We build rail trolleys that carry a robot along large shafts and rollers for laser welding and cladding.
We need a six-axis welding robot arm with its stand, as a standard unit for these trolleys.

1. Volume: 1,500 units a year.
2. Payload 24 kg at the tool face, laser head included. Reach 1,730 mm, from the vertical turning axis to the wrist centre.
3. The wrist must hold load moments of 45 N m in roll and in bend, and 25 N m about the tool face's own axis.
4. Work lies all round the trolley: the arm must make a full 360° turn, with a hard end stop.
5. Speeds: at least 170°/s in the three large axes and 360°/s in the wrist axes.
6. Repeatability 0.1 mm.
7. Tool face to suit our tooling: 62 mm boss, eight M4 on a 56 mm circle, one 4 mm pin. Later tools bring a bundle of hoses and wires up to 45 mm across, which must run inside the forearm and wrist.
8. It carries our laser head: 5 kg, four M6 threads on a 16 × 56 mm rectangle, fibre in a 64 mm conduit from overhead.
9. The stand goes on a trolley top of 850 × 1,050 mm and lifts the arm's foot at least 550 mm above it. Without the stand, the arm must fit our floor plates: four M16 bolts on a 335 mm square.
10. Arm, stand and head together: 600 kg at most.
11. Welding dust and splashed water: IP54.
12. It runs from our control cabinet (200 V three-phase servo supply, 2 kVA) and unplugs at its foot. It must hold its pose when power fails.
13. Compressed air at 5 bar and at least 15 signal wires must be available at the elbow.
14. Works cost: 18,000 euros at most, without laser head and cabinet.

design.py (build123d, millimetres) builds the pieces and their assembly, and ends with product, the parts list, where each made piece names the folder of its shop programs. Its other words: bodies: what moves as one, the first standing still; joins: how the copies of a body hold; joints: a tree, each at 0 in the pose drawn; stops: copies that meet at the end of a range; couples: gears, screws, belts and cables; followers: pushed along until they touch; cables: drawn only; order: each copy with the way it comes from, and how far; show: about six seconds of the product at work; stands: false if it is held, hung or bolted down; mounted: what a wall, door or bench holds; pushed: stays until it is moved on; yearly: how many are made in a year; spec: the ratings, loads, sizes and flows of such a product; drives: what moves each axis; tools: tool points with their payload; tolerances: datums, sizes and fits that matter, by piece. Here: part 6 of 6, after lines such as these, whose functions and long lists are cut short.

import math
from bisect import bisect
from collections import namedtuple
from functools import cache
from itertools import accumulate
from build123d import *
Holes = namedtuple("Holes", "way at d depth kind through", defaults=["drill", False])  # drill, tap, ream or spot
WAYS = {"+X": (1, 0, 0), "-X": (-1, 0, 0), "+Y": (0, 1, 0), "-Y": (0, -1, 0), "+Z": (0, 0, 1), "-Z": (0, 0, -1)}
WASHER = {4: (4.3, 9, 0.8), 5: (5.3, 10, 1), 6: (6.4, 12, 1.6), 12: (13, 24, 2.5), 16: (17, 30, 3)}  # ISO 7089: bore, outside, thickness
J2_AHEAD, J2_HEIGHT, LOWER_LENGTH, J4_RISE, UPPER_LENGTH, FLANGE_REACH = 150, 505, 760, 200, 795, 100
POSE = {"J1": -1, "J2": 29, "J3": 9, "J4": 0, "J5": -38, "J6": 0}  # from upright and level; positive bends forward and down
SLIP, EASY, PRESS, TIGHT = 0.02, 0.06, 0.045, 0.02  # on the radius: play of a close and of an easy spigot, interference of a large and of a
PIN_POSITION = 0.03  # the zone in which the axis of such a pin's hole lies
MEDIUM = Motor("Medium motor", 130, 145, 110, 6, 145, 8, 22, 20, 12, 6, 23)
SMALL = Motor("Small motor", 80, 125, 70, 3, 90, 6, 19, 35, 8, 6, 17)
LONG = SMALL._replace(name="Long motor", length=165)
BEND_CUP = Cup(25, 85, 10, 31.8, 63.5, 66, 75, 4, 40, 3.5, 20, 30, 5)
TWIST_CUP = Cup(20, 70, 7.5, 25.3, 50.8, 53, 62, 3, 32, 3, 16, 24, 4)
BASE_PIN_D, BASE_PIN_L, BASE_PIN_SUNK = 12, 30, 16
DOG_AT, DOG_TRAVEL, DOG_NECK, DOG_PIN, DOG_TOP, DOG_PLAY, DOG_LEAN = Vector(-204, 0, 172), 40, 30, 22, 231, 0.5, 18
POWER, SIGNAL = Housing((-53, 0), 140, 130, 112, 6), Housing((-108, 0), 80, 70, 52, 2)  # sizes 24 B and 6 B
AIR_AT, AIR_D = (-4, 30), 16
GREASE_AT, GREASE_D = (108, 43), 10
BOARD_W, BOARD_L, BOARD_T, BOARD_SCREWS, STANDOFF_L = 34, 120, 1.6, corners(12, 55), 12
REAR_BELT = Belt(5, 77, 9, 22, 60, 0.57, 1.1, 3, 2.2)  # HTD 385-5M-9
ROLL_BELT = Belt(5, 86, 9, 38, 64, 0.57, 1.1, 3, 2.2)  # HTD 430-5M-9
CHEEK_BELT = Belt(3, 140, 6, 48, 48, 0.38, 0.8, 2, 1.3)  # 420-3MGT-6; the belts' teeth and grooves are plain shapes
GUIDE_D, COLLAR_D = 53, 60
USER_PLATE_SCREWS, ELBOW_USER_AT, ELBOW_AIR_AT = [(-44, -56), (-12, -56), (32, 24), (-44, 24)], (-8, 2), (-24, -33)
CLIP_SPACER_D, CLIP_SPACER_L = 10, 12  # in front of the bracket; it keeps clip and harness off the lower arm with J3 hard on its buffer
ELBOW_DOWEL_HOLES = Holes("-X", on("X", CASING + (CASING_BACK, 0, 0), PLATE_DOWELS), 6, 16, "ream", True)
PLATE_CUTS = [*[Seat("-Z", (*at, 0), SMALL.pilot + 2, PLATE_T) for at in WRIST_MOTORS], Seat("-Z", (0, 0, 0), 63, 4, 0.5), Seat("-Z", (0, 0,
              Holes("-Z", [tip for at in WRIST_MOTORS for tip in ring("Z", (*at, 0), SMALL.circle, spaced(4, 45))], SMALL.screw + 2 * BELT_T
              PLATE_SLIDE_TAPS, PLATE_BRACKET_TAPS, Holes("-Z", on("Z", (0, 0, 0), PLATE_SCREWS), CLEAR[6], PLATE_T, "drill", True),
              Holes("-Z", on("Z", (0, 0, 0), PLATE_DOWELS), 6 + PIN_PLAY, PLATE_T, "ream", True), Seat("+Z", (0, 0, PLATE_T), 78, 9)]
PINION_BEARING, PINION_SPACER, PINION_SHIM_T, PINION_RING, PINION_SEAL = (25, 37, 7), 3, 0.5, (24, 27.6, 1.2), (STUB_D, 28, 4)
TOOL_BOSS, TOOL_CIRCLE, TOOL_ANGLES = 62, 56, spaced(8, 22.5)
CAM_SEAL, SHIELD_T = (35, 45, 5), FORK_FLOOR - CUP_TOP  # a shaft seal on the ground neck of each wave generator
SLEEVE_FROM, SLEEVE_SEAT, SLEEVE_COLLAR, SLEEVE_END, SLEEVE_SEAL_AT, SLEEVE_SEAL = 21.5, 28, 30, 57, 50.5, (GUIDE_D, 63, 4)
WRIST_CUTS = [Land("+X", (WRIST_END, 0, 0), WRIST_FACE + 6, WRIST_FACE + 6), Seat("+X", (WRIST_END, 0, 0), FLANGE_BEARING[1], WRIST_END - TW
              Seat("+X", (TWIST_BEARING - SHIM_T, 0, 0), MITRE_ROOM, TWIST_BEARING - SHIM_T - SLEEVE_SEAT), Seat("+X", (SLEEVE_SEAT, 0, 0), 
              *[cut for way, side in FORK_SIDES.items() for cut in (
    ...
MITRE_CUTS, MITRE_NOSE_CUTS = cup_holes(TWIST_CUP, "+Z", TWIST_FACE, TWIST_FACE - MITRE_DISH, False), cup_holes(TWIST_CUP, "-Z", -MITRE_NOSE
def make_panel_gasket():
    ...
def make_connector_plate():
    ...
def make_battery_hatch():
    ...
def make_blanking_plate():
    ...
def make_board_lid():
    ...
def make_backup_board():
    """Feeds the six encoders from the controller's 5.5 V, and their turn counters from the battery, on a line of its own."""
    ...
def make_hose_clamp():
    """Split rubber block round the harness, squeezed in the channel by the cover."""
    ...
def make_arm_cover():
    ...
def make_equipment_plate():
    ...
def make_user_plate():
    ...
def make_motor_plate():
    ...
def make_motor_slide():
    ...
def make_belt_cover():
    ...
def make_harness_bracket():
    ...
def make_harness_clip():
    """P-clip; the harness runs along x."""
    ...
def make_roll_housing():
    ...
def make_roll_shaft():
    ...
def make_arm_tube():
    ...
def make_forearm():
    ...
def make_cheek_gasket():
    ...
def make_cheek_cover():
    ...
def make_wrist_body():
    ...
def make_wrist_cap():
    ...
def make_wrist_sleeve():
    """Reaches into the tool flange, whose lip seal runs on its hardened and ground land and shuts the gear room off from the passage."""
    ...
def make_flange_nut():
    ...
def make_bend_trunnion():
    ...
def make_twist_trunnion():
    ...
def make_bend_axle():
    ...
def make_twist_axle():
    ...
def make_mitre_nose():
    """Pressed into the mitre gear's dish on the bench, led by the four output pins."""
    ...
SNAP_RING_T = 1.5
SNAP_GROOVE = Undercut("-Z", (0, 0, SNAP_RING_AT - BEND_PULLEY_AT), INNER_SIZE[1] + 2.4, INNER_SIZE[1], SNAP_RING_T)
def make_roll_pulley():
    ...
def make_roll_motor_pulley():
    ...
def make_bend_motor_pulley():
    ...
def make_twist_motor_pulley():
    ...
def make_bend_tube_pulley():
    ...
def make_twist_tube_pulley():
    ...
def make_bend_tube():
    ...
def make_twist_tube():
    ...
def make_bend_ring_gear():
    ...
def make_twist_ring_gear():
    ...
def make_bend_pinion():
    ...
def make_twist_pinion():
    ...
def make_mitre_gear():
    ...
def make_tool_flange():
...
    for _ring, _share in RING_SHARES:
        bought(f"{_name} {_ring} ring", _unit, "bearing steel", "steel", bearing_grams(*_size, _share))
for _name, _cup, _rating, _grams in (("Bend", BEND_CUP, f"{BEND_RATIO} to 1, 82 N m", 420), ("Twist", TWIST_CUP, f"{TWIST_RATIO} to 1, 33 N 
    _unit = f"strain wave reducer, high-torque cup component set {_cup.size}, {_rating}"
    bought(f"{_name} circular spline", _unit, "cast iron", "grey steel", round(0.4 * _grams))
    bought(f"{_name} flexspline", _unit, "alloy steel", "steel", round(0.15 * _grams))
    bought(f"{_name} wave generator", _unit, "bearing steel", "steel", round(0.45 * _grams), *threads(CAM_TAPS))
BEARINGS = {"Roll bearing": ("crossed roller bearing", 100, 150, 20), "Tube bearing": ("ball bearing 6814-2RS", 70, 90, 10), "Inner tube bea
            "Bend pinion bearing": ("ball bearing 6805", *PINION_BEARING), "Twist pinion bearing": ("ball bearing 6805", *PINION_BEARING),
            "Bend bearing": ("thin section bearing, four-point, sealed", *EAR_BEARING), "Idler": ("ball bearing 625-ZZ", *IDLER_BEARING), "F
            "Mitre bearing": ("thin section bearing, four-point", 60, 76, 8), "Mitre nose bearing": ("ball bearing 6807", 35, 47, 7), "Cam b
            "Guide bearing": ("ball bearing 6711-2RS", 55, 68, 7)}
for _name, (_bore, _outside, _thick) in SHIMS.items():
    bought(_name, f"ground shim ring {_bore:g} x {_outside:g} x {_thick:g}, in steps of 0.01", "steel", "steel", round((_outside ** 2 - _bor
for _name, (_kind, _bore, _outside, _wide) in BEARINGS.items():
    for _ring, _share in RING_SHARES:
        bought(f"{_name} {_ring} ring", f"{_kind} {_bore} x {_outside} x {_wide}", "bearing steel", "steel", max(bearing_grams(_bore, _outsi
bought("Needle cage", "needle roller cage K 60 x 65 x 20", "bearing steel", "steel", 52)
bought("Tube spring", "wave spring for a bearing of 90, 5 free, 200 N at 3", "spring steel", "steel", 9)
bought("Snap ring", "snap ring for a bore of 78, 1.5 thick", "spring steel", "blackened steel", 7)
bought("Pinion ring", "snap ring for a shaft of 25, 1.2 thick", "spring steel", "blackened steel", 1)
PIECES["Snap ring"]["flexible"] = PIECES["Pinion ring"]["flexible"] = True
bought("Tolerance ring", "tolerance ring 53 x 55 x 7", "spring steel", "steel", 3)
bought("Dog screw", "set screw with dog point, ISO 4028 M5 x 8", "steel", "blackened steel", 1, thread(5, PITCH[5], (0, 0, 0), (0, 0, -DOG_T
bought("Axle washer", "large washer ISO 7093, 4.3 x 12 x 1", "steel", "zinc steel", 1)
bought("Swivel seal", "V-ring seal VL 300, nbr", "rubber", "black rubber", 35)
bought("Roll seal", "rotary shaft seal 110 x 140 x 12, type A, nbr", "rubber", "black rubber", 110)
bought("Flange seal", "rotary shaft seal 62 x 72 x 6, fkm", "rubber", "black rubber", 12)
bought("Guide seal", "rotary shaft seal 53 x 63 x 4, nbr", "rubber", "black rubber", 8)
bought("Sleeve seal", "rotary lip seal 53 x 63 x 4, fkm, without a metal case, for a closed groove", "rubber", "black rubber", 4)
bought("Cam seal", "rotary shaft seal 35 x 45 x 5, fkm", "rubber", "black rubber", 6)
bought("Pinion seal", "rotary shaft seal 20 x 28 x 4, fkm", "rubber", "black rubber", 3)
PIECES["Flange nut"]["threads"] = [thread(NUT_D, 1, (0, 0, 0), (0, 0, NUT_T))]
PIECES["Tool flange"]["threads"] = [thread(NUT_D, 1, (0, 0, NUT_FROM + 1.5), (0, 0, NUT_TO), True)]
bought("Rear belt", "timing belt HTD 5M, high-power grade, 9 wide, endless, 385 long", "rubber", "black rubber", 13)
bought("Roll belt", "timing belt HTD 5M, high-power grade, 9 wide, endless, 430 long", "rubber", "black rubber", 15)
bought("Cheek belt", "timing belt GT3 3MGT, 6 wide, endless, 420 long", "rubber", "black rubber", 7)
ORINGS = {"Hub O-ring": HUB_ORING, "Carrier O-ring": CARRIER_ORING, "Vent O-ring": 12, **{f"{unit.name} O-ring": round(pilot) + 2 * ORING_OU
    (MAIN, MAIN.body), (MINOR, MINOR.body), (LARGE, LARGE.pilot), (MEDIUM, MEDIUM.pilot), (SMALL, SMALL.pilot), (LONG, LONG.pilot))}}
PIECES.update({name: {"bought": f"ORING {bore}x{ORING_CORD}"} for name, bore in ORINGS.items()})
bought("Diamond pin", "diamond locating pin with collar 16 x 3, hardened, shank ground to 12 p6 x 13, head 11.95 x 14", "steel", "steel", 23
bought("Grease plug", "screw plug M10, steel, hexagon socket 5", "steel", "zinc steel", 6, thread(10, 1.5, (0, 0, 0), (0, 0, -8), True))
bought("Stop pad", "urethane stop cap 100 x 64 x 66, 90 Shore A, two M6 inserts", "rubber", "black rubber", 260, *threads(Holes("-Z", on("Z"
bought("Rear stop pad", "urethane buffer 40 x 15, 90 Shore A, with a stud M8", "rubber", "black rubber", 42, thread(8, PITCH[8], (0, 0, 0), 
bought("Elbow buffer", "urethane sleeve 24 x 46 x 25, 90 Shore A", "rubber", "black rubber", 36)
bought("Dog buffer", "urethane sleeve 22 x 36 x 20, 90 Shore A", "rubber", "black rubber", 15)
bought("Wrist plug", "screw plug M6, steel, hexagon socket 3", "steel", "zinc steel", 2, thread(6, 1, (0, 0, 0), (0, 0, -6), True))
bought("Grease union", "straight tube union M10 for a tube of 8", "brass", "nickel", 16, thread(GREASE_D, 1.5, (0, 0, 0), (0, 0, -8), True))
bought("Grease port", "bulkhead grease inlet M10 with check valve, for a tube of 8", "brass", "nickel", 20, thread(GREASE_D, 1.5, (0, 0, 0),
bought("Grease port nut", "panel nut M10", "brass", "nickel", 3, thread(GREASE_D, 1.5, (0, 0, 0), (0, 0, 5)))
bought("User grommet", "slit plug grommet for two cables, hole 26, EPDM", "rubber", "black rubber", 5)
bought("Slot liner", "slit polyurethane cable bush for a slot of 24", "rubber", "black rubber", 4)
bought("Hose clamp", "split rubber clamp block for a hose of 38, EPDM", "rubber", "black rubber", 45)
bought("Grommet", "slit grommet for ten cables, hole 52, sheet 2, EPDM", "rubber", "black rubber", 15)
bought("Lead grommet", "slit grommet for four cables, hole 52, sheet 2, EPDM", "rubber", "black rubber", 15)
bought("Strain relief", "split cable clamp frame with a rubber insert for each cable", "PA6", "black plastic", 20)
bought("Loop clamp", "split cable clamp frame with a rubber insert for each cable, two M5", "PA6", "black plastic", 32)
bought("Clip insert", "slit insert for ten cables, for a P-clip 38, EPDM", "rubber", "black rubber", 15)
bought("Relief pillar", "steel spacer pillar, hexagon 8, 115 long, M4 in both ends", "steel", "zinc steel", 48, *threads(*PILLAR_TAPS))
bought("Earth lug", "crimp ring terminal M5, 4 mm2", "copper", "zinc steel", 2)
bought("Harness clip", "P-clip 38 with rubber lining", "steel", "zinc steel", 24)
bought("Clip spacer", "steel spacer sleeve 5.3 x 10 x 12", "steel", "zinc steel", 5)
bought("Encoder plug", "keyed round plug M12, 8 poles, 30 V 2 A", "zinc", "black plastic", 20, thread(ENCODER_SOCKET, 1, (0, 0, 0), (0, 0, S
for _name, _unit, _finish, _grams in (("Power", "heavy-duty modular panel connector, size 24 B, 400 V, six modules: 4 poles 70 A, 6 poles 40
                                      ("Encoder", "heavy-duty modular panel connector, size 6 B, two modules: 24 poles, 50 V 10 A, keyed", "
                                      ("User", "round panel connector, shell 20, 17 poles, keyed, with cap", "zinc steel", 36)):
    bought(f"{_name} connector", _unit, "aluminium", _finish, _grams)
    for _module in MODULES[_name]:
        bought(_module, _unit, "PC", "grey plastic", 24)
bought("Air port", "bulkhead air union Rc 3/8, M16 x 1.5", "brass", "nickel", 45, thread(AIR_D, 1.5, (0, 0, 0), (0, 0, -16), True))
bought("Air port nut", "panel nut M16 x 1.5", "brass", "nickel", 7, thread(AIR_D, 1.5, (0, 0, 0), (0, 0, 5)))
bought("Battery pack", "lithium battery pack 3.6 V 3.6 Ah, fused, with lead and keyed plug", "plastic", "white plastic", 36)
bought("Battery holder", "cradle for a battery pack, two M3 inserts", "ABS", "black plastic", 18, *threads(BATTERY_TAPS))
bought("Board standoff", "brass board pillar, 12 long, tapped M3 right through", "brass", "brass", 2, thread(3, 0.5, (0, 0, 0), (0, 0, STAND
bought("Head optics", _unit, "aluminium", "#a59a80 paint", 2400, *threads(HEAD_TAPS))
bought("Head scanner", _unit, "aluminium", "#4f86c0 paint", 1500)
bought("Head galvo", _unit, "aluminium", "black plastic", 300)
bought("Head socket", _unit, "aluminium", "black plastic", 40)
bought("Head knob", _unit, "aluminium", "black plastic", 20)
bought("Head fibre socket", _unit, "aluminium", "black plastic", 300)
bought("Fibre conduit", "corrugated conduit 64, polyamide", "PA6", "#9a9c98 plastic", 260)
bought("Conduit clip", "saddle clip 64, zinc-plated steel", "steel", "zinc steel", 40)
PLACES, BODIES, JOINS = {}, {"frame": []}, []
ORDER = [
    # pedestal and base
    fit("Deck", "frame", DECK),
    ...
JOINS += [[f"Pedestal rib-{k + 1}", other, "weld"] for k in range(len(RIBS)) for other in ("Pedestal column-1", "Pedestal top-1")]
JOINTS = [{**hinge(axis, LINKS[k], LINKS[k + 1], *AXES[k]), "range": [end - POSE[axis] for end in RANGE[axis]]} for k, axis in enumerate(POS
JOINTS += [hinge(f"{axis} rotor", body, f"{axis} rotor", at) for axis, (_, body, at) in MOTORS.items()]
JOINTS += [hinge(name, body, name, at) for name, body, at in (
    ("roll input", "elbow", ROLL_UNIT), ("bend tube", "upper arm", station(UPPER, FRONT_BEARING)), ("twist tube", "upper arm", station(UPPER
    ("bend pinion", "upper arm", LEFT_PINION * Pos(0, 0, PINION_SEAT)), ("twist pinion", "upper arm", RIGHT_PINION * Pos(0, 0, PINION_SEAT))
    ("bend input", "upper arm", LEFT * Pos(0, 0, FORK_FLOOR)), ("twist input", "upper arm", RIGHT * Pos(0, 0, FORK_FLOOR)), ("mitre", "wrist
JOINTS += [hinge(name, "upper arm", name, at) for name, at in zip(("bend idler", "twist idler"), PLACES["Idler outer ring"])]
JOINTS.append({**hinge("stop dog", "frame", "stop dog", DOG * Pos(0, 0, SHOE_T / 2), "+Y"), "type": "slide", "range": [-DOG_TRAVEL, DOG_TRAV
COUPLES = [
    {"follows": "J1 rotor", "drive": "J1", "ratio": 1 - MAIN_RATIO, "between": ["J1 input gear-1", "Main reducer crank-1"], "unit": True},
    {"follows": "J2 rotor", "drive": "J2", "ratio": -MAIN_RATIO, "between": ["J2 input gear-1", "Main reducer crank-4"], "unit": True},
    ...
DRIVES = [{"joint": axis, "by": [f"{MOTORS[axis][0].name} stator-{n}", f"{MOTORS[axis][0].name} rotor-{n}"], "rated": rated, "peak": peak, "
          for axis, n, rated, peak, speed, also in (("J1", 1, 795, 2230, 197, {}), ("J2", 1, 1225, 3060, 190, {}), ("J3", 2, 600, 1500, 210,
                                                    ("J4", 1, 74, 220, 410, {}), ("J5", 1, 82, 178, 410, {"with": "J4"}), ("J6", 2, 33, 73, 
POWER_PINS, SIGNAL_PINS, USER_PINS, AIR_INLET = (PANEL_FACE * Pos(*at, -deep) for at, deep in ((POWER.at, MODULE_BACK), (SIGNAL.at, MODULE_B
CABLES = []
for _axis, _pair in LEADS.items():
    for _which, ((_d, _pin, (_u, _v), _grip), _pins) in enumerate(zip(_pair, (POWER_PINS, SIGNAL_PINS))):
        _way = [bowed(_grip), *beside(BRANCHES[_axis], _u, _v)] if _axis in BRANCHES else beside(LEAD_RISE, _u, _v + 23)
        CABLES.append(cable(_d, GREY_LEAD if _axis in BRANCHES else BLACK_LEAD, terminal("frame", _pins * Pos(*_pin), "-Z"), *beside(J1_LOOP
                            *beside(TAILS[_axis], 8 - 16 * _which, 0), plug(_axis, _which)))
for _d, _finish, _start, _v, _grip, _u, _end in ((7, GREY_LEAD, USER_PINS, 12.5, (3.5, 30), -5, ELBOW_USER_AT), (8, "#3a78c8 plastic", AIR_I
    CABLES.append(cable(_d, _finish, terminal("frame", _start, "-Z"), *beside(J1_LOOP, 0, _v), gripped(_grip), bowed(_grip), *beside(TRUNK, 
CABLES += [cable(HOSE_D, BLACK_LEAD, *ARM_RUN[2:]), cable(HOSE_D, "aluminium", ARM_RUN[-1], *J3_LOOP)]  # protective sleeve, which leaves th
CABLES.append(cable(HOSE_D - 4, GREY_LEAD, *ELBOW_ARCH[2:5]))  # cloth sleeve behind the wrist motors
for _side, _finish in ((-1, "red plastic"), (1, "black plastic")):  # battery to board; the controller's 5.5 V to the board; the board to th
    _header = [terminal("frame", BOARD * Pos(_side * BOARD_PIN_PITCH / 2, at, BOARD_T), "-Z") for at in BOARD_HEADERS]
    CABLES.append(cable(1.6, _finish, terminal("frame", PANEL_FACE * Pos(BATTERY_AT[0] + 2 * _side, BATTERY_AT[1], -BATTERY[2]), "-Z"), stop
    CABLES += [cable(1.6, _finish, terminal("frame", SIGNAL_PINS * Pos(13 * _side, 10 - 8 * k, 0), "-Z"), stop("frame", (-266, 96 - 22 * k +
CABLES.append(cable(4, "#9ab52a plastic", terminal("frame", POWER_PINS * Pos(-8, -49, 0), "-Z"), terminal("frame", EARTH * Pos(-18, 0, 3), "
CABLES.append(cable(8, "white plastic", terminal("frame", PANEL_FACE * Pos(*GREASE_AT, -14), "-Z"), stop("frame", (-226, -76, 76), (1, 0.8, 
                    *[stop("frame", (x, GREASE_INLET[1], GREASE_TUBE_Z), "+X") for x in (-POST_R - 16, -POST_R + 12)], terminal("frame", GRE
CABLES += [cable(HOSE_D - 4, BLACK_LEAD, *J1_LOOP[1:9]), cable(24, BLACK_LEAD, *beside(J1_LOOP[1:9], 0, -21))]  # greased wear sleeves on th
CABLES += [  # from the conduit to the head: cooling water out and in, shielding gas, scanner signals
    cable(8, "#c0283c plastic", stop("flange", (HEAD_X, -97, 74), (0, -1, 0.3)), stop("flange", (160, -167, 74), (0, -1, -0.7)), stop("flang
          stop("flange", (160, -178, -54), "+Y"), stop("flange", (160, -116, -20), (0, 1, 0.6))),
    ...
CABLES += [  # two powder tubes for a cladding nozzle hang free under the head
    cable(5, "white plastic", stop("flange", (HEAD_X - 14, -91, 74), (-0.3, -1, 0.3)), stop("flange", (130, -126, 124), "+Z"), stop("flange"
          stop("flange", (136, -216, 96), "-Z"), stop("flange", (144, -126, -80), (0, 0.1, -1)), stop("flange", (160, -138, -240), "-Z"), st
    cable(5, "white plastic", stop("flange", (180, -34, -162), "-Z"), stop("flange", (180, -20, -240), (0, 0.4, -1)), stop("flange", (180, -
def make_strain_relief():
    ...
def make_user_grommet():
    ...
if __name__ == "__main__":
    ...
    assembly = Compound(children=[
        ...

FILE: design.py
        *[at * make_standard("ISO4762 M6x35") for at in PLACES["Elbow reducer case screw"]],  # Elbow reducer case screw
        *[at * make_standard("ISO4762 M8x35") for at in PLACES["J3 carrier screw"]],  # J3 carrier screw
        PLACES["J3 input gear"][0] * make_input_gear(MEDIUM, INPUT_REACH["J3"]),  # J3 input gear-1
        PLACES["J3 gear screw"][0] * make_standard("ISO4762 M6x20"),  # J3 gear screw-1
        PLACES["Forearm"][0] * make_forearm(),  # Forearm-1
        PLACES["Wrist body"][0] * make_wrist_body(),  # Wrist body-1
        *[at * make_inner_ring(*BEARINGS["Bend bearing"][1:]) for at in PLACES["Bend bearing inner ring"]],  # Bend bearing inner ring
        *[at * make_outer_ring(*BEARINGS["Bend bearing"][1:]) for at in PLACES["Bend bearing outer ring"]],  # Bend bearing outer ring
        *[at * make_shim("Trunnion shim") for at in PLACES["Trunnion shim"]],  # Trunnion shim
        *[at * make_standard("ISO2338 4x10") for at in PLACES["Trunnion dowel"]],  # Trunnion dowel
        *[at * make_standard("ISO7089 M4") for at in PLACES["Trunnion washer"]],  # Trunnion washer
        *[at * make_standard("ISO4762 M4x16") for at in PLACES["Trunnion screw"]],  # Trunnion screw
        PLACES["Bend trunnion"][0] * make_bend_trunnion(),  # Bend trunnion-1
        PLACES["Bend axle"][0] * make_bend_axle(),  # Bend axle-1
        PLACES["Bend circular spline"][0] * make_circular_spline(BEND_CUP),  # Bend circular spline-1
        PLACES["Bend flexspline"][0] * make_flexspline(BEND_CUP),  # Bend flexspline-1
        PLACES["Bend wave generator"][0] * make_wave_generator(BEND_CUP),  # Bend wave generator-1
        *[at * make_standard("ISO4762 M4x20") for at in PLACES["Bend spline screw"]],  # Bend spline screw
        *[at * make_standard("ISO4762 M5x10") for at in PLACES["Bend output screw"]],  # Bend output screw
        PLACES["Twist trunnion"][0] * make_twist_trunnion(),  # Twist trunnion-1
        PLACES["Twist axle"][0] * make_twist_axle(),  # Twist axle-1
        PLACES["Twist circular spline"][0] * make_circular_spline(TWIST_CUP),  # Twist circular spline-1
        PLACES["Twist flexspline"][0] * make_flexspline(TWIST_CUP),  # Twist flexspline-1
        PLACES["Twist wave generator"][0] * make_wave_generator(TWIST_CUP),  # Twist wave generator-1
        *[at * make_standard("ISO4762 M3x16") for at in PLACES["Twist spline screw"]],  # Twist spline screw
        *[at * make_standard("ISO4762 M4x16") for at in PLACES["Twist output screw"]],  # Twist output screw
        *[at * make_standard("ISO2338 3x10") for at in PLACES["Output pin"]],  # Output pin
        *[at * make_inner_ring(*BEARINGS["Cam bearing"][1:]) for at in PLACES["Cam bearing inner ring"]],  # Cam bearing inner ring
        *[at * make_outer_ring(*BEARINGS["Cam bearing"][1:]) for at in PLACES["Cam bearing outer ring"]],  # Cam bearing outer ring
        *[at * tube(4.3, 12, 0, 1) for at in PLACES["Axle washer"]],  # Axle washer
        *[at * make_standard("ISO7380 M4x8") for at in PLACES["Axle screw"]],  # Axle screw
        PLACES["Wrist sleeve"][0] * make_wrist_sleeve(),  # Wrist sleeve-1
        PLACES["Flange shim"][0] * make_shim("Flange shim"),  # Flange shim-1
        PLACES["Tool flange"][0] * make_tool_flange(),  # Tool flange-1
        PLACES["Sleeve seal"][0] * make_lip_seal(*SLEEVE_SEAL),  # Sleeve seal-1
        PLACES["Flange bearing inner ring"][0] * make_inner_ring(*BEARINGS["Flange bearing"][1:]),  # Flange bearing inner ring-1
        PLACES["Flange bearing outer ring"][0] * make_outer_ring(*BEARINGS["Flange bearing"][1:]),  # Flange bearing outer ring-1
        PLACES["Flange nut"][0] * make_flange_nut(),  # Flange nut-1
        PLACES["Wrist cap"][0] * make_wrist_cap(),  # Wrist cap-1
        *[at * make_standard("ISO4762 M5x16") for at in PLACES["Cap screw"]],  # Cap screw
        PLACES["Flange seal"][0] * make_lip_seal(TOOL_BOSS - 2 * SLIP, 72, 6),  # Flange seal-1
        PLACES["Mitre gear"][0] * make_mitre_gear(),  # Mitre gear-1
        PLACES["Mitre nose"][0] * make_mitre_nose(),  # Mitre nose-1
        PLACES["Mitre nose shim"][0] * make_shim("Mitre nose shim"),  # Mitre nose shim-1
        PLACES["Mitre nose bearing inner ring"][0] * make_inner_ring(*BEARINGS["Mitre nose bearing"][1:]),  # Mitre nose bearing inner ring-1
        PLACES["Mitre nose bearing outer ring"][0] * make_outer_ring(*BEARINGS["Mitre nose bearing"][1:]),  # Mitre nose bearing outer ring-1
        PLACES["Mitre shim"][0] * make_shim("Mitre shim"),  # Mitre shim-1
        PLACES["Mitre bearing inner ring"][0] * make_inner_ring(*BEARINGS["Mitre bearing"][1:]),  # Mitre bearing inner ring-1
        PLACES["Mitre bearing outer ring"][0] * make_outer_ring(*BEARINGS["Mitre bearing"][1:]),  # Mitre bearing outer ring-1
        *[at * make_wrist_plug() for at in PLACES["Wrist plug"]],  # Wrist plug
        PLACES["Bend tube"][0] * make_bend_tube(),  # Bend tube-1
        *[at * make_inner_ring(*BEARINGS["Tube bearing"][1:]) for at in PLACES["Tube bearing inner ring"]],  # Tube bearing inner ring
        *[at * make_outer_ring(*BEARINGS["Tube bearing"][1:]) for at in PLACES["Tube bearing outer ring"]],  # Tube bearing outer ring
        PLACES["Tube spring"][0] * make_tube_spring(),  # Tube spring-1
        PLACES["Bend tube shim"][0] * make_shim("Bend tube shim"),  # Bend tube shim-1
        PLACES["Bend ring gear"][0] * make_bend_ring_gear(),  # Bend ring gear-1
        PLACES["Twist ring gear"][0] * make_twist_ring_gear(),  # Twist ring gear-1
        PLACES["Needle cage"][0] * make_needle_cage(),  # Needle cage-1
        PLACES["Twist tube"][0] * make_twist_tube(),  # Twist tube-1
        PLACES["Bend pinion"][0] * make_bend_pinion(),  # Bend pinion-1
        *[at * make_inner_ring(*BEARINGS["Bend pinion bearing"][1:]) for at in PLACES["Bend pinion bearing inner ring"]],  # Bend pinion bearing inner ring
        *[at * make_outer_ring(*BEARINGS["Bend pinion bearing"][1:]) for at in PLACES["Bend pinion bearing outer ring"]],  # Bend pinion bearing outer ring
        PLACES["Bend shim"][0] * make_shim("Bend shim"),  # Bend shim-1
        PLACES["Bend retainer"][0] * make_retainer(),  # Bend retainer-1
        *[at * make_shim("Pinion shim") for at in PLACES["Pinion shim"]],  # Pinion shim
        *[at * make_snap_ring(*PINION_RING) for at in PLACES["Pinion ring"]],  # Pinion ring
        *[at * make_lip_seal(*PINION_SEAL) for at in PLACES["Pinion seal"]],  # Pinion seal
        *[at * make_standard("ISO7380 M3x8") for at in PLACES["Pinion screw"]],  # Pinion screw
        PLACES["Bend shield"][0] * make_bend_shield(),  # Bend shield-1
        *[at * make_lip_seal(*CAM_SEAL) for at in PLACES["Cam seal"]],  # Cam seal
        *[at * make_standard("ISO7380 M3x10") for at in PLACES["Retainer screw"]],  # Retainer screw
        PLACES["Bend spacer"][0] * make_spacer(),  # Bend spacer-1
        *[at * make_pinion_pulley() for at in PLACES["Pinion pulley"]],  # Pinion pulley
        *[at * make_standard("ISO7380 M3x10") for at in PLACES["Pulley screw"]],  # Pulley screw
        *[at * make_belt(CHEEK_BELT) for at in PLACES["Cheek belt"]],  # Cheek belt
        *[at * make_reducer_pulley() for at in PLACES["Reducer pulley"]],  # Reducer pulley
        *[at * make_idler_arm() for at in PLACES["Idler arm"]],  # Idler arm
        *[at * make_idler_roller() for at in PLACES["Idler roller"]],  # Idler roller
        *[at * make_standard("ISO4762 M5x12") for at in PLACES["Idler arm screw"]],  # Idler arm screw
        *[at * make_inner_ring(*BEARINGS["Idler"][1:]) for at in PLACES["Idler inner ring"]],  # Idler inner ring
        *[at * make_outer_ring(*BEARINGS["Idler"][1:]) for at in PLACES["Idler outer ring"]],  # Idler outer ring
        *[at * make_standard("ISO7380 M5x12") for at in PLACES["Idler screw"]],  # Idler screw
        *[at * make_cheek_gasket() for at in PLACES["Cheek gasket"]],  # Cheek gasket
        *[at * make_cheek_cover() for at in PLACES["Cheek cover"]],  # Cheek cover
        *[at * make_standard("ISO7380 M3x8") for at in PLACES["Cheek screw"]],  # Cheek screw
        PLACES["Twist pinion"][0] * make_twist_pinion(),  # Twist pinion-1
        *[at * make_inner_ring(*BEARINGS["Twist pinion bearing"][1:]) for at in PLACES["Twist pinion bearing inner ring"]],  # Twist pinion bearing inner ring
        *[at * make_outer_ring(*BEARINGS["Twist pinion bearing"][1:]) for at in PLACES["Twist pinion bearing outer ring"]],  # Twist pinion bearing outer ring
        PLACES["Twist shim"][0] * make_shim("Twist shim"),  # Twist shim-1
        PLACES["Twist retainer"][0] * make_retainer(),  # Twist retainer-1
        PLACES["Twist shield"][0] * make_twist_shield(),  # Twist shield-1
        PLACES["Twist spacer"][0] * make_spacer(),  # Twist spacer-1
        *[at * make_standard("ISO2338 4x10") for at in PLACES["Arm dowel"]],  # Arm dowel
        PLACES["Arm tube"][0] * make_arm_tube(),  # Arm tube-1
        *[at * make_standard("ISO7089 M6") for at in PLACES["Forearm washer"]],  # Forearm washer
        *[at * make_standard("ISO4762 M6x30") for at in PLACES["Forearm screw"]],  # Forearm screw
        PLACES["Roll housing"][0] * make_roll_housing(),  # Roll housing-1
        PLACES["Roll bearing inner ring"][0] * make_inner_ring(*BEARINGS["Roll bearing"][1:]),  # Roll bearing inner ring-1
        PLACES["Roll bearing outer ring"][0] * make_outer_ring(*BEARINGS["Roll bearing"][1:]),  # Roll bearing outer ring-1
        PLACES["Roll seal"][0] * make_lip_seal(110, 140, 12),  # Roll seal-1
        PLACES["Roll shaft"][0] * make_roll_shaft(),  # Roll shaft-1
        PLACES["Roll circular spline"][0] * make_roll_circular_spline(),  # Roll circular spline-1
        PLACES["Roll flexspline"][0] * make_roll_flexspline(),  # Roll flexspline-1
        PLACES["Roll wave generator"][0] * make_roll_wave_generator(),  # Roll wave generator-1
        PLACES["Roll rear bearing inner ring"][0] * make_inner_ring(*ROLL_REAR_BEARING),  # Roll rear bearing inner ring-1
        PLACES["Roll rear bearing outer ring"][0] * make_outer_ring(*ROLL_REAR_BEARING),  # Roll rear bearing outer ring-1
        PLACES["Roll front bearing inner ring"][0] * make_inner_ring(*ROLL_FRONT_BEARING),  # Roll front bearing inner ring-1
        PLACES["Roll front bearing outer ring"][0] * make_outer_ring(*ROLL_FRONT_BEARING),  # Roll front bearing outer ring-1
        PLACES["Roll rear seal"][0] * make_lip_seal(*ROLL_REAR_SEAL),  # Roll rear seal-1
        PLACES["Roll inner seal"][0] * make_lip_seal(*ROLL_INNER_SEAL),  # Roll inner seal-1
        *[at * make_standard("ISO4026 M6x6") for at in PLACES["Roll grease plug"]],  # Roll grease plug
        *[at * make_standard("ISO4762 M6x25") for at in PLACES["Roll case screw"]],  # Roll case screw
        *[at * make_standard("ISO4762 M6x50") for at in PLACES["Roll output screw"]],  # Roll output screw
        PLACES["Roll shim"][0] * make_shim("Roll shim"),  # Roll shim-1
        PLACES["Roll shaft shim"][0] * make_shim("Roll shaft shim"),  # Roll shaft shim-1
        PLACES["Roll pulley"][0] * make_roll_pulley(),  # Roll pulley-1
        *[at * make_standard("ISO4762 M4x12") for at in PLACES["Roll pulley screw"]],  # Roll pulley screw
        *[at * make_standard("ISO4762 M6x20") for at in PLACES["Arm screw"]],  # Arm screw
        PLACES["Bend tube pulley"][0] * make_bend_tube_pulley(),  # Bend tube pulley-1
        *[at * make_standard("ISO4026 M4x5") for at in PLACES["Set screw"]],  # Set screw
        PLACES["Inner tube bearing inner ring"][0] * make_inner_ring(*BEARINGS["Inner tube bearing"][1:]),  # Inner tube bearing inner ring-1
        PLACES["Inner tube bearing outer ring"][0] * make_outer_ring(*BEARINGS["Inner tube bearing"][1:]),  # Inner tube bearing outer ring-1
        PLACES["Twist tube pulley"][0] * make_twist_tube_pulley(),  # Twist tube pulley-1
        *[at * make_shim("Twist tube shim") for at in PLACES["Twist tube shim"]],  # Twist tube shim
        *[at * make_dog_screw() for at in PLACES["Dog screw"]],  # Dog screw
        PLACES["Snap ring"][0] * make_snap_ring(74.6, SNAP_GROOVE.d, SNAP_RING_T),  # Snap ring-1
        PLACES["Guide bearing inner ring"][0] * make_inner_ring(*BEARINGS["Guide bearing"][1:]),  # Guide bearing inner ring-1
        PLACES["Guide bearing outer ring"][0] * make_outer_ring(*BEARINGS["Guide bearing"][1:]),  # Guide bearing outer ring-1
        PLACES["Tolerance ring"][0] * tube(GUIDE_D, 55, 0, 7, 0.3),  # Tolerance ring-1
        *[at * make_standard("ISO4762 M8x25") for at in PLACES["Roll housing screw"]],  # Roll housing screw
        *[at * make_belt(REAR_BELT) for at in PLACES["Rear belt"]],  # Rear belt
        PLACES["Roll belt"][0] * make_belt(ROLL_BELT),  # Roll belt-1
        *[at * make_standard("ISO2338 6x20") for at in PLACES["Plate dowel"]],  # Plate dowel
        PLACES["Motor plate"][0] * make_motor_plate(),  # Motor plate-1
        *[at * make_standard("ISO4762 M6x25") for at in PLACES["Motor plate screw"]],  # Motor plate screw
        *[at * make_motor_case(LONG) for at in PLACES["Long motor case"]],  # Long motor case
        *[at * make_motor_stator(LONG) for at in PLACES["Long motor stator"]],  # Long motor stator
        *[at * make_motor_brake(LONG) for at in PLACES["Long motor brake"]],  # Long motor brake
        *[at * make_motor_encoder(LONG) for at in PLACES["Long motor encoder"]],  # Long motor encoder
        *[at * make_motor_cap(LONG) for at in PLACES["Long motor cap"]],  # Long motor cap
        *[at * make_motor_bearing(LONG) for at in PLACES["Long motor bearing"]],  # Long motor bearing
        *[at * make_lip_seal(LONG.shaft, LONG.shaft + 12, 3) for at in PLACES["Long motor seal"]],  # Long motor seal
        *[at * make_motor_rotor(LONG) for at in PLACES["Long motor rotor"]],  # Long motor rotor
        *[at * make_oring(ORINGS["Long motor O-ring"]) for at in PLACES["Long motor O-ring"]],  # Long motor O-ring
        *[at * make_motor_plug(LONG.socket) for at in PLACES["Long motor plug"]],  # Long motor plug
        *[at * make_standard("ISO4762 M6x16") for at in PLACES["Long motor screw"]],  # Long motor screw
        *[at * make_motor_case(SMALL) for at in PLACES["Small motor case"]],  # Small motor case
        *[at * make_motor_stator(SMALL) for at in PLACES["Small motor stator"]],  # Small motor stator
        *[at * make_motor_brake(SMALL) for at in PLACES["Small motor brake"]],  # Small motor brake
        *[at * make_motor_encoder(SMALL) for at in PLACES["Small motor encoder"]],  # Small motor encoder
        *[at * make_motor_cap(SMALL) for at in PLACES["Small motor cap"]],  # Small motor cap
        *[at * make_motor_bearing(SMALL) for at in PLACES["Small motor bearing"]],  # Small motor bearing
        *[at * make_lip_seal(SMALL.shaft, SMALL.shaft + 12, 3) for at in PLACES["Small motor seal"]],  # Small motor seal
        *[at * make_motor_rotor(SMALL) for at in PLACES["Small motor rotor"]],  # Small motor rotor
        *[at * make_oring(ORINGS["Small motor O-ring"]) for at in PLACES["Small motor O-ring"]],  # Small motor O-ring
        *[at * make_motor_plug(SMALL.socket) for at in PLACES["Small motor plug"]],  # Small motor plug
        *[at * make_motor_slide() for at in PLACES["Motor slide"]],  # Motor slide
        *[at * make_standard("ISO4762 M6x16") for at in PLACES["Small motor screw"]],  # Small motor screw
        *[at * make_standard("ISO7089 M5") for at in PLACES["Slide washer"]],  # Slide washer
        *[at * make_standard("ISO4762 M5x16") for at in PLACES["Slide screw"]],  # Slide screw
        PLACES["Roll motor pulley"][0] * make_roll_motor_pulley(),  # Roll motor pulley-1
        PLACES["Bend motor pulley"][0] * make_bend_motor_pulley(),  # Bend motor pulley-1
        PLACES["Twist motor pulley"][0] * make_twist_motor_pulley(),  # Twist motor pulley-1
        *[at * make_belt_cover() for at in PLACES["Belt cover"]],  # Belt cover
        *[at * make_standard("ISO7380 M4x8") for at in PLACES["Belt cover screw"]],  # Belt cover screw
        PLACES["Guide collar"][0] * make_guide_collar(),  # Guide collar-1
        PLACES["Guide tube"][0] * make_guide_tube(),  # Guide tube-1
        PLACES["Guide seal"][0] * make_lip_seal(GUIDE_D, 63, 4),  # Guide seal-1
        PLACES["Harness bracket"][0] * make_harness_bracket(),  # Harness bracket-1
        *[at * make_standard("ISO4762 M6x20") for at in PLACES["Bracket screw"]],  # Bracket screw
        *[at * make_harness_clip() for at in PLACES["Harness clip"]],  # Harness clip
        *[at * make_standard("ISO4762 M5x8") for at in PLACES["Harness clip screw"]],  # Harness clip screw
        PLACES["Clip spacer"][0] * tube(WASHER[5][0], CLIP_SPACER_D, 0, CLIP_SPACER_L),  # Clip spacer-1
        PLACES["Spacer screw"][0] * make_standard("ISO4762 M5x20"),  # Spacer screw-1
        PLACES["User grommet"][0] * make_user_grommet(),  # User grommet-1
        *[at * make_hose_clamp() for at in PLACES["Hose clamp"]],  # Hose clamp
        PLACES["Equipment plate"][0] * make_equipment_plate(),  # Equipment plate-1
        *[at * make_standard("ISO4762 M6x16") for at in PLACES["Equipment screw"]],  # Equipment screw
        PLACES["User plate"][0] * make_user_plate(),  # User plate-1
        *[at * make_user_connector() for at in PLACES["User connector"]],  # User connector
        *[at * make_user_insert() for at in PLACES["User connector insert"]],  # User connector insert
        *[at * make_standard("ISO4762 M3x6") for at in PLACES["User connector screw"]],  # User connector screw
        *[at * make_air_port() for at in PLACES["Air port"]],  # Air port
        *[at * hexagon(20, AIR_D, 0, 5) for at in PLACES["Air port nut"]],  # Air port nut
        *[at * make_standard("ISO4762 M4x10") for at in PLACES["User plate screw"]],  # User plate screw
        PLACES["Arm cover"][0] * make_arm_cover(),  # Arm cover-1
        *[at * make_grease_plug() for at in PLACES["Grease plug"]],  # Grease plug
        PLACES["Board lid"][0] * make_board_lid(),  # Board lid-1
        *[at * hexagon(5.5, 3, 0, STANDOFF_L) for at in PLACES["Board standoff"]],  # Board standoff
        *[at * make_standard("ISO7380 M3x8") for at in PLACES["Standoff screw"]],  # Standoff screw
        PLACES["Backup board"][0] * make_backup_board(),  # Backup board-1
        *[at * make_standard("ISO7380 M3x6") for at in PLACES["Board screw"]],  # Board screw
        *[at * make_standard("ISO4762 M4x10") for at in PLACES["Lid screw"]],  # Lid screw
        PLACES["Earth lug"][0] * make_earth_lug(),  # Earth lug-1
        PLACES["Earth screw"][0] * make_standard("ISO4762 M5x10"),  # Earth screw-1
        PLACES["Panel gasket"][0] * make_panel_gasket(),  # Panel gasket-1
        PLACES["Connector plate"][0] * make_connector_plate(),  # Connector plate-1
        PLACES["Power connector"][0] * make_main_connector(POWER),  # Power connector-1
        PLACES["Encoder connector"][0] * make_main_connector(SIGNAL),  # Encoder connector-1
        *[at * make_contact_module(4, 2, 2.5) for at in PLACES["Power connector insert"]],  # Power connector insert
        *[at * make_contact_module(3, 1, 4) for at in PLACES["Power module 40 A"]],  # Power module 40 A
        *[at * make_contact_module(2, 1, 6) for at in PLACES["Power module 70 A"]],  # Power module 70 A
        *[at * make_contact_module(6, 2, 1.6) for at in PLACES["Encoder connector insert"]],  # Encoder connector insert
        PLACES["Grease port"][0] * make_grease_union(14),  # Grease port-1
        PLACES["Grease port nut"][0] * hexagon(14, GREASE_D, 0, 5),  # Grease port nut-1
        *[at * make_standard("ISO4762 M4x8") for at in PLACES["Connector screw"]],  # Connector screw
        *[at * make_relief_pillar() for at in PLACES["Relief pillar"]],  # Relief pillar
        *[at * make_standard("ISO7380 M4x10") for at in PLACES["Pillar screw"]],  # Pillar screw
        PLACES["Strain relief"][0] * make_strain_relief(),  # Strain relief-1
        *[at * make_standard("ISO7380 M4x12") for at in PLACES["Relief screw"]],  # Relief screw
        PLACES["Blanking plate"][0] * make_blanking_plate(),  # Blanking plate-1
        *[at * make_standard("ISO7380 M3x6") for at in PLACES["Hatch screw"]],  # Hatch screw
        *[at * make_standard("ISO4762 M5x12") for at in PLACES["Panel screw"]],  # Panel screw
        PLACES["Battery hatch"][0] * make_battery_hatch(),  # Battery hatch-1
        PLACES["Battery pack"][0] * make_battery_pack(),  # Battery pack-1
        PLACES["Battery holder"][0] * make_battery_holder(),  # Battery holder-1
        *[at * make_standard("ISO7380 M3x6") for at in PLACES["Battery screw"]],  # Battery screw
        PLACES["Tool pin"][0] * make_standard("ISO2338 4x10"),  # Tool pin-1
        PLACES["Head plate"][0] * make_head_plate(),  # Head plate-1
        *[at * make_standard("ISO4762 M4x12") for at in PLACES["Tool screw"]],  # Tool screw
        PLACES["Conduit mast"][0] * make_conduit_mast(),  # Conduit mast-1
        *[at * make_standard("ISO4762 M6x20") for at in PLACES["Mast screw"]],  # Mast screw
        PLACES["Head optics"][0] * make_head_optics(),  # Head optics-1
        PLACES["Head scanner"][0] * make_head_scanner(),  # Head scanner-1
        PLACES["Head fibre socket"][0] * make_head_fibre_socket(),  # Head fibre socket-1
        PLACES["Head socket"][0] * make_head_socket(),  # Head socket-1
        PLACES["Head knob"][0] * make_head_knob(),  # Head knob-1
        *[at * make_head_galvo() for at in PLACES["Head galvo"]],  # Head galvo
        *[at * make_standard("ISO4762 M6x20") for at in PLACES["Head screw"]],  # Head screw
        PLACES["Fibre conduit"][0] * make_fibre_conduit(),  # Fibre conduit-1
        *[at * make_conduit_clip() for at in PLACES["Conduit clip"]],  # Conduit clip
        *[at * make_standard("ISO4762 M5x8") for at in PLACES["Clip screw"]],  # Clip screw
    ])


def pin_places(cuts):
    """The position tolerance of each reamed hole, at the middle of its axis."""
    return [{"at": [round(v, 2) for v in Vector(at) - Vector(WAYS[cut.way]) * cut.depth / 2], "position": PIN_POSITION}
            for cut in cuts if isinstance(cut, Holes) and cut.kind == "ream" and cut.d <= BASE_PIN_D for at in cut.at]


PINNED = {"Elbow housing": [ELBOW_DOWEL_HOLES], "Motor plate": PLATE_CUTS, "Wrist body": WRIST_CUTS, "Mitre nose": MITRE_NOSE_CUTS}

product = {
    "name": "Six-axis robot arm, 24 kg, with laser head and pedestal",
    "yearly": 1500,
    "pieces": PIECES,
    "bodies": BODIES,
    "joins": JOINS,
    "joints": JOINTS,
    "couples": COUPLES,
    "followers": [{"joint": "stop dog", "between": ["Dog buffer-1", "Turret-1"], "pushed": True}],
    "stops": [{"joint": "stop dog", "at": end, "between": ["Dog shoe-1", "Base-1"]} for end in (-DOG_TRAVEL, DOG_TRAVEL)],
    "drives": DRIVES,
    "tools": [{"on": "Tool flange-1", "at": spot(FLANGE, FLANGE_REACH, 0, 0), "payload_kg": 24}],
    # Supply rails, all from the controller's cabinet (2.0 kVA, three-phase), which is left out:
    #   motor power, 200 V three-phase from six amplifiers, rated / peak: J1 and J3 11 / 28 A, J2 24 / 56 A, J4 8 / 16 A, J5 and J6 4 / 12 A, and earth: power connector
    #   brakes, 24 V, 4 A in all, one output each on the brake board: power connector
    #   encoders, 5.5 V, 0.6 A, which is 5 V behind the backup board's fuse and diode, and a serial pair each to the amplifiers' inputs: encoder connector
    #   earth: from the power connector to each motor's plug, and to a screw of its own in the base
    #   turn counters, 3.3 V, 0.12 mA in all: from the battery pack through the backup board, on a pair of their own in each encoder lead
    # Each motor and its brake hang on the power trunk (4 mm2 to J2, 2 mm2 to J1 and J3, 0.75 mm2 to the wrist motors), each encoder on the encoder trunk.
    # The stop buttons are on cabinet and pendant: they open two contactors in series and drop the 24 V, so all six brakes close. The arm has no fan.
    "cables": CABLES,
    "order": ORDER,
    "tolerances": {name: {"features": pin_places(cuts)} for name, cuts in PINNED.items()},
    "show": [{"move": {"J1": -28, "J2": 8, "J3": -10, "J5": 2}, "seconds": 1.2},
             {"move": {"J1": 28, "J4": 12, "J6": -12}, "seconds": 2, "steady": True},
             {"move": {"J1": 155, "J2": -35, "J3": -15, "J4": 70, "J5": 20, "J6": -70}, "seconds": 1.8},
             {"move": {axis: 0 for axis in POSE}, "seconds": 1.8}],
    "stands": False,
    "mounted": ["Deck-1"],  # welded to the trolley's frame, which is left out
    "spec": {"grams": 268000 + 232000 + 6500, "volts": 200, "watts": 2000, "ip": 54,
             "flows": [{"of": "air", "bar": 5, "in": spot(AIR_INLET, 0, 0, 28), "out": spot(USER_PANEL, *ELBOW_AIR_AT, -12), "bore": 5}],
             "mates": [["Base-1", "holes 335"], ["Tool flange-1", "PCD 56"]]},
}
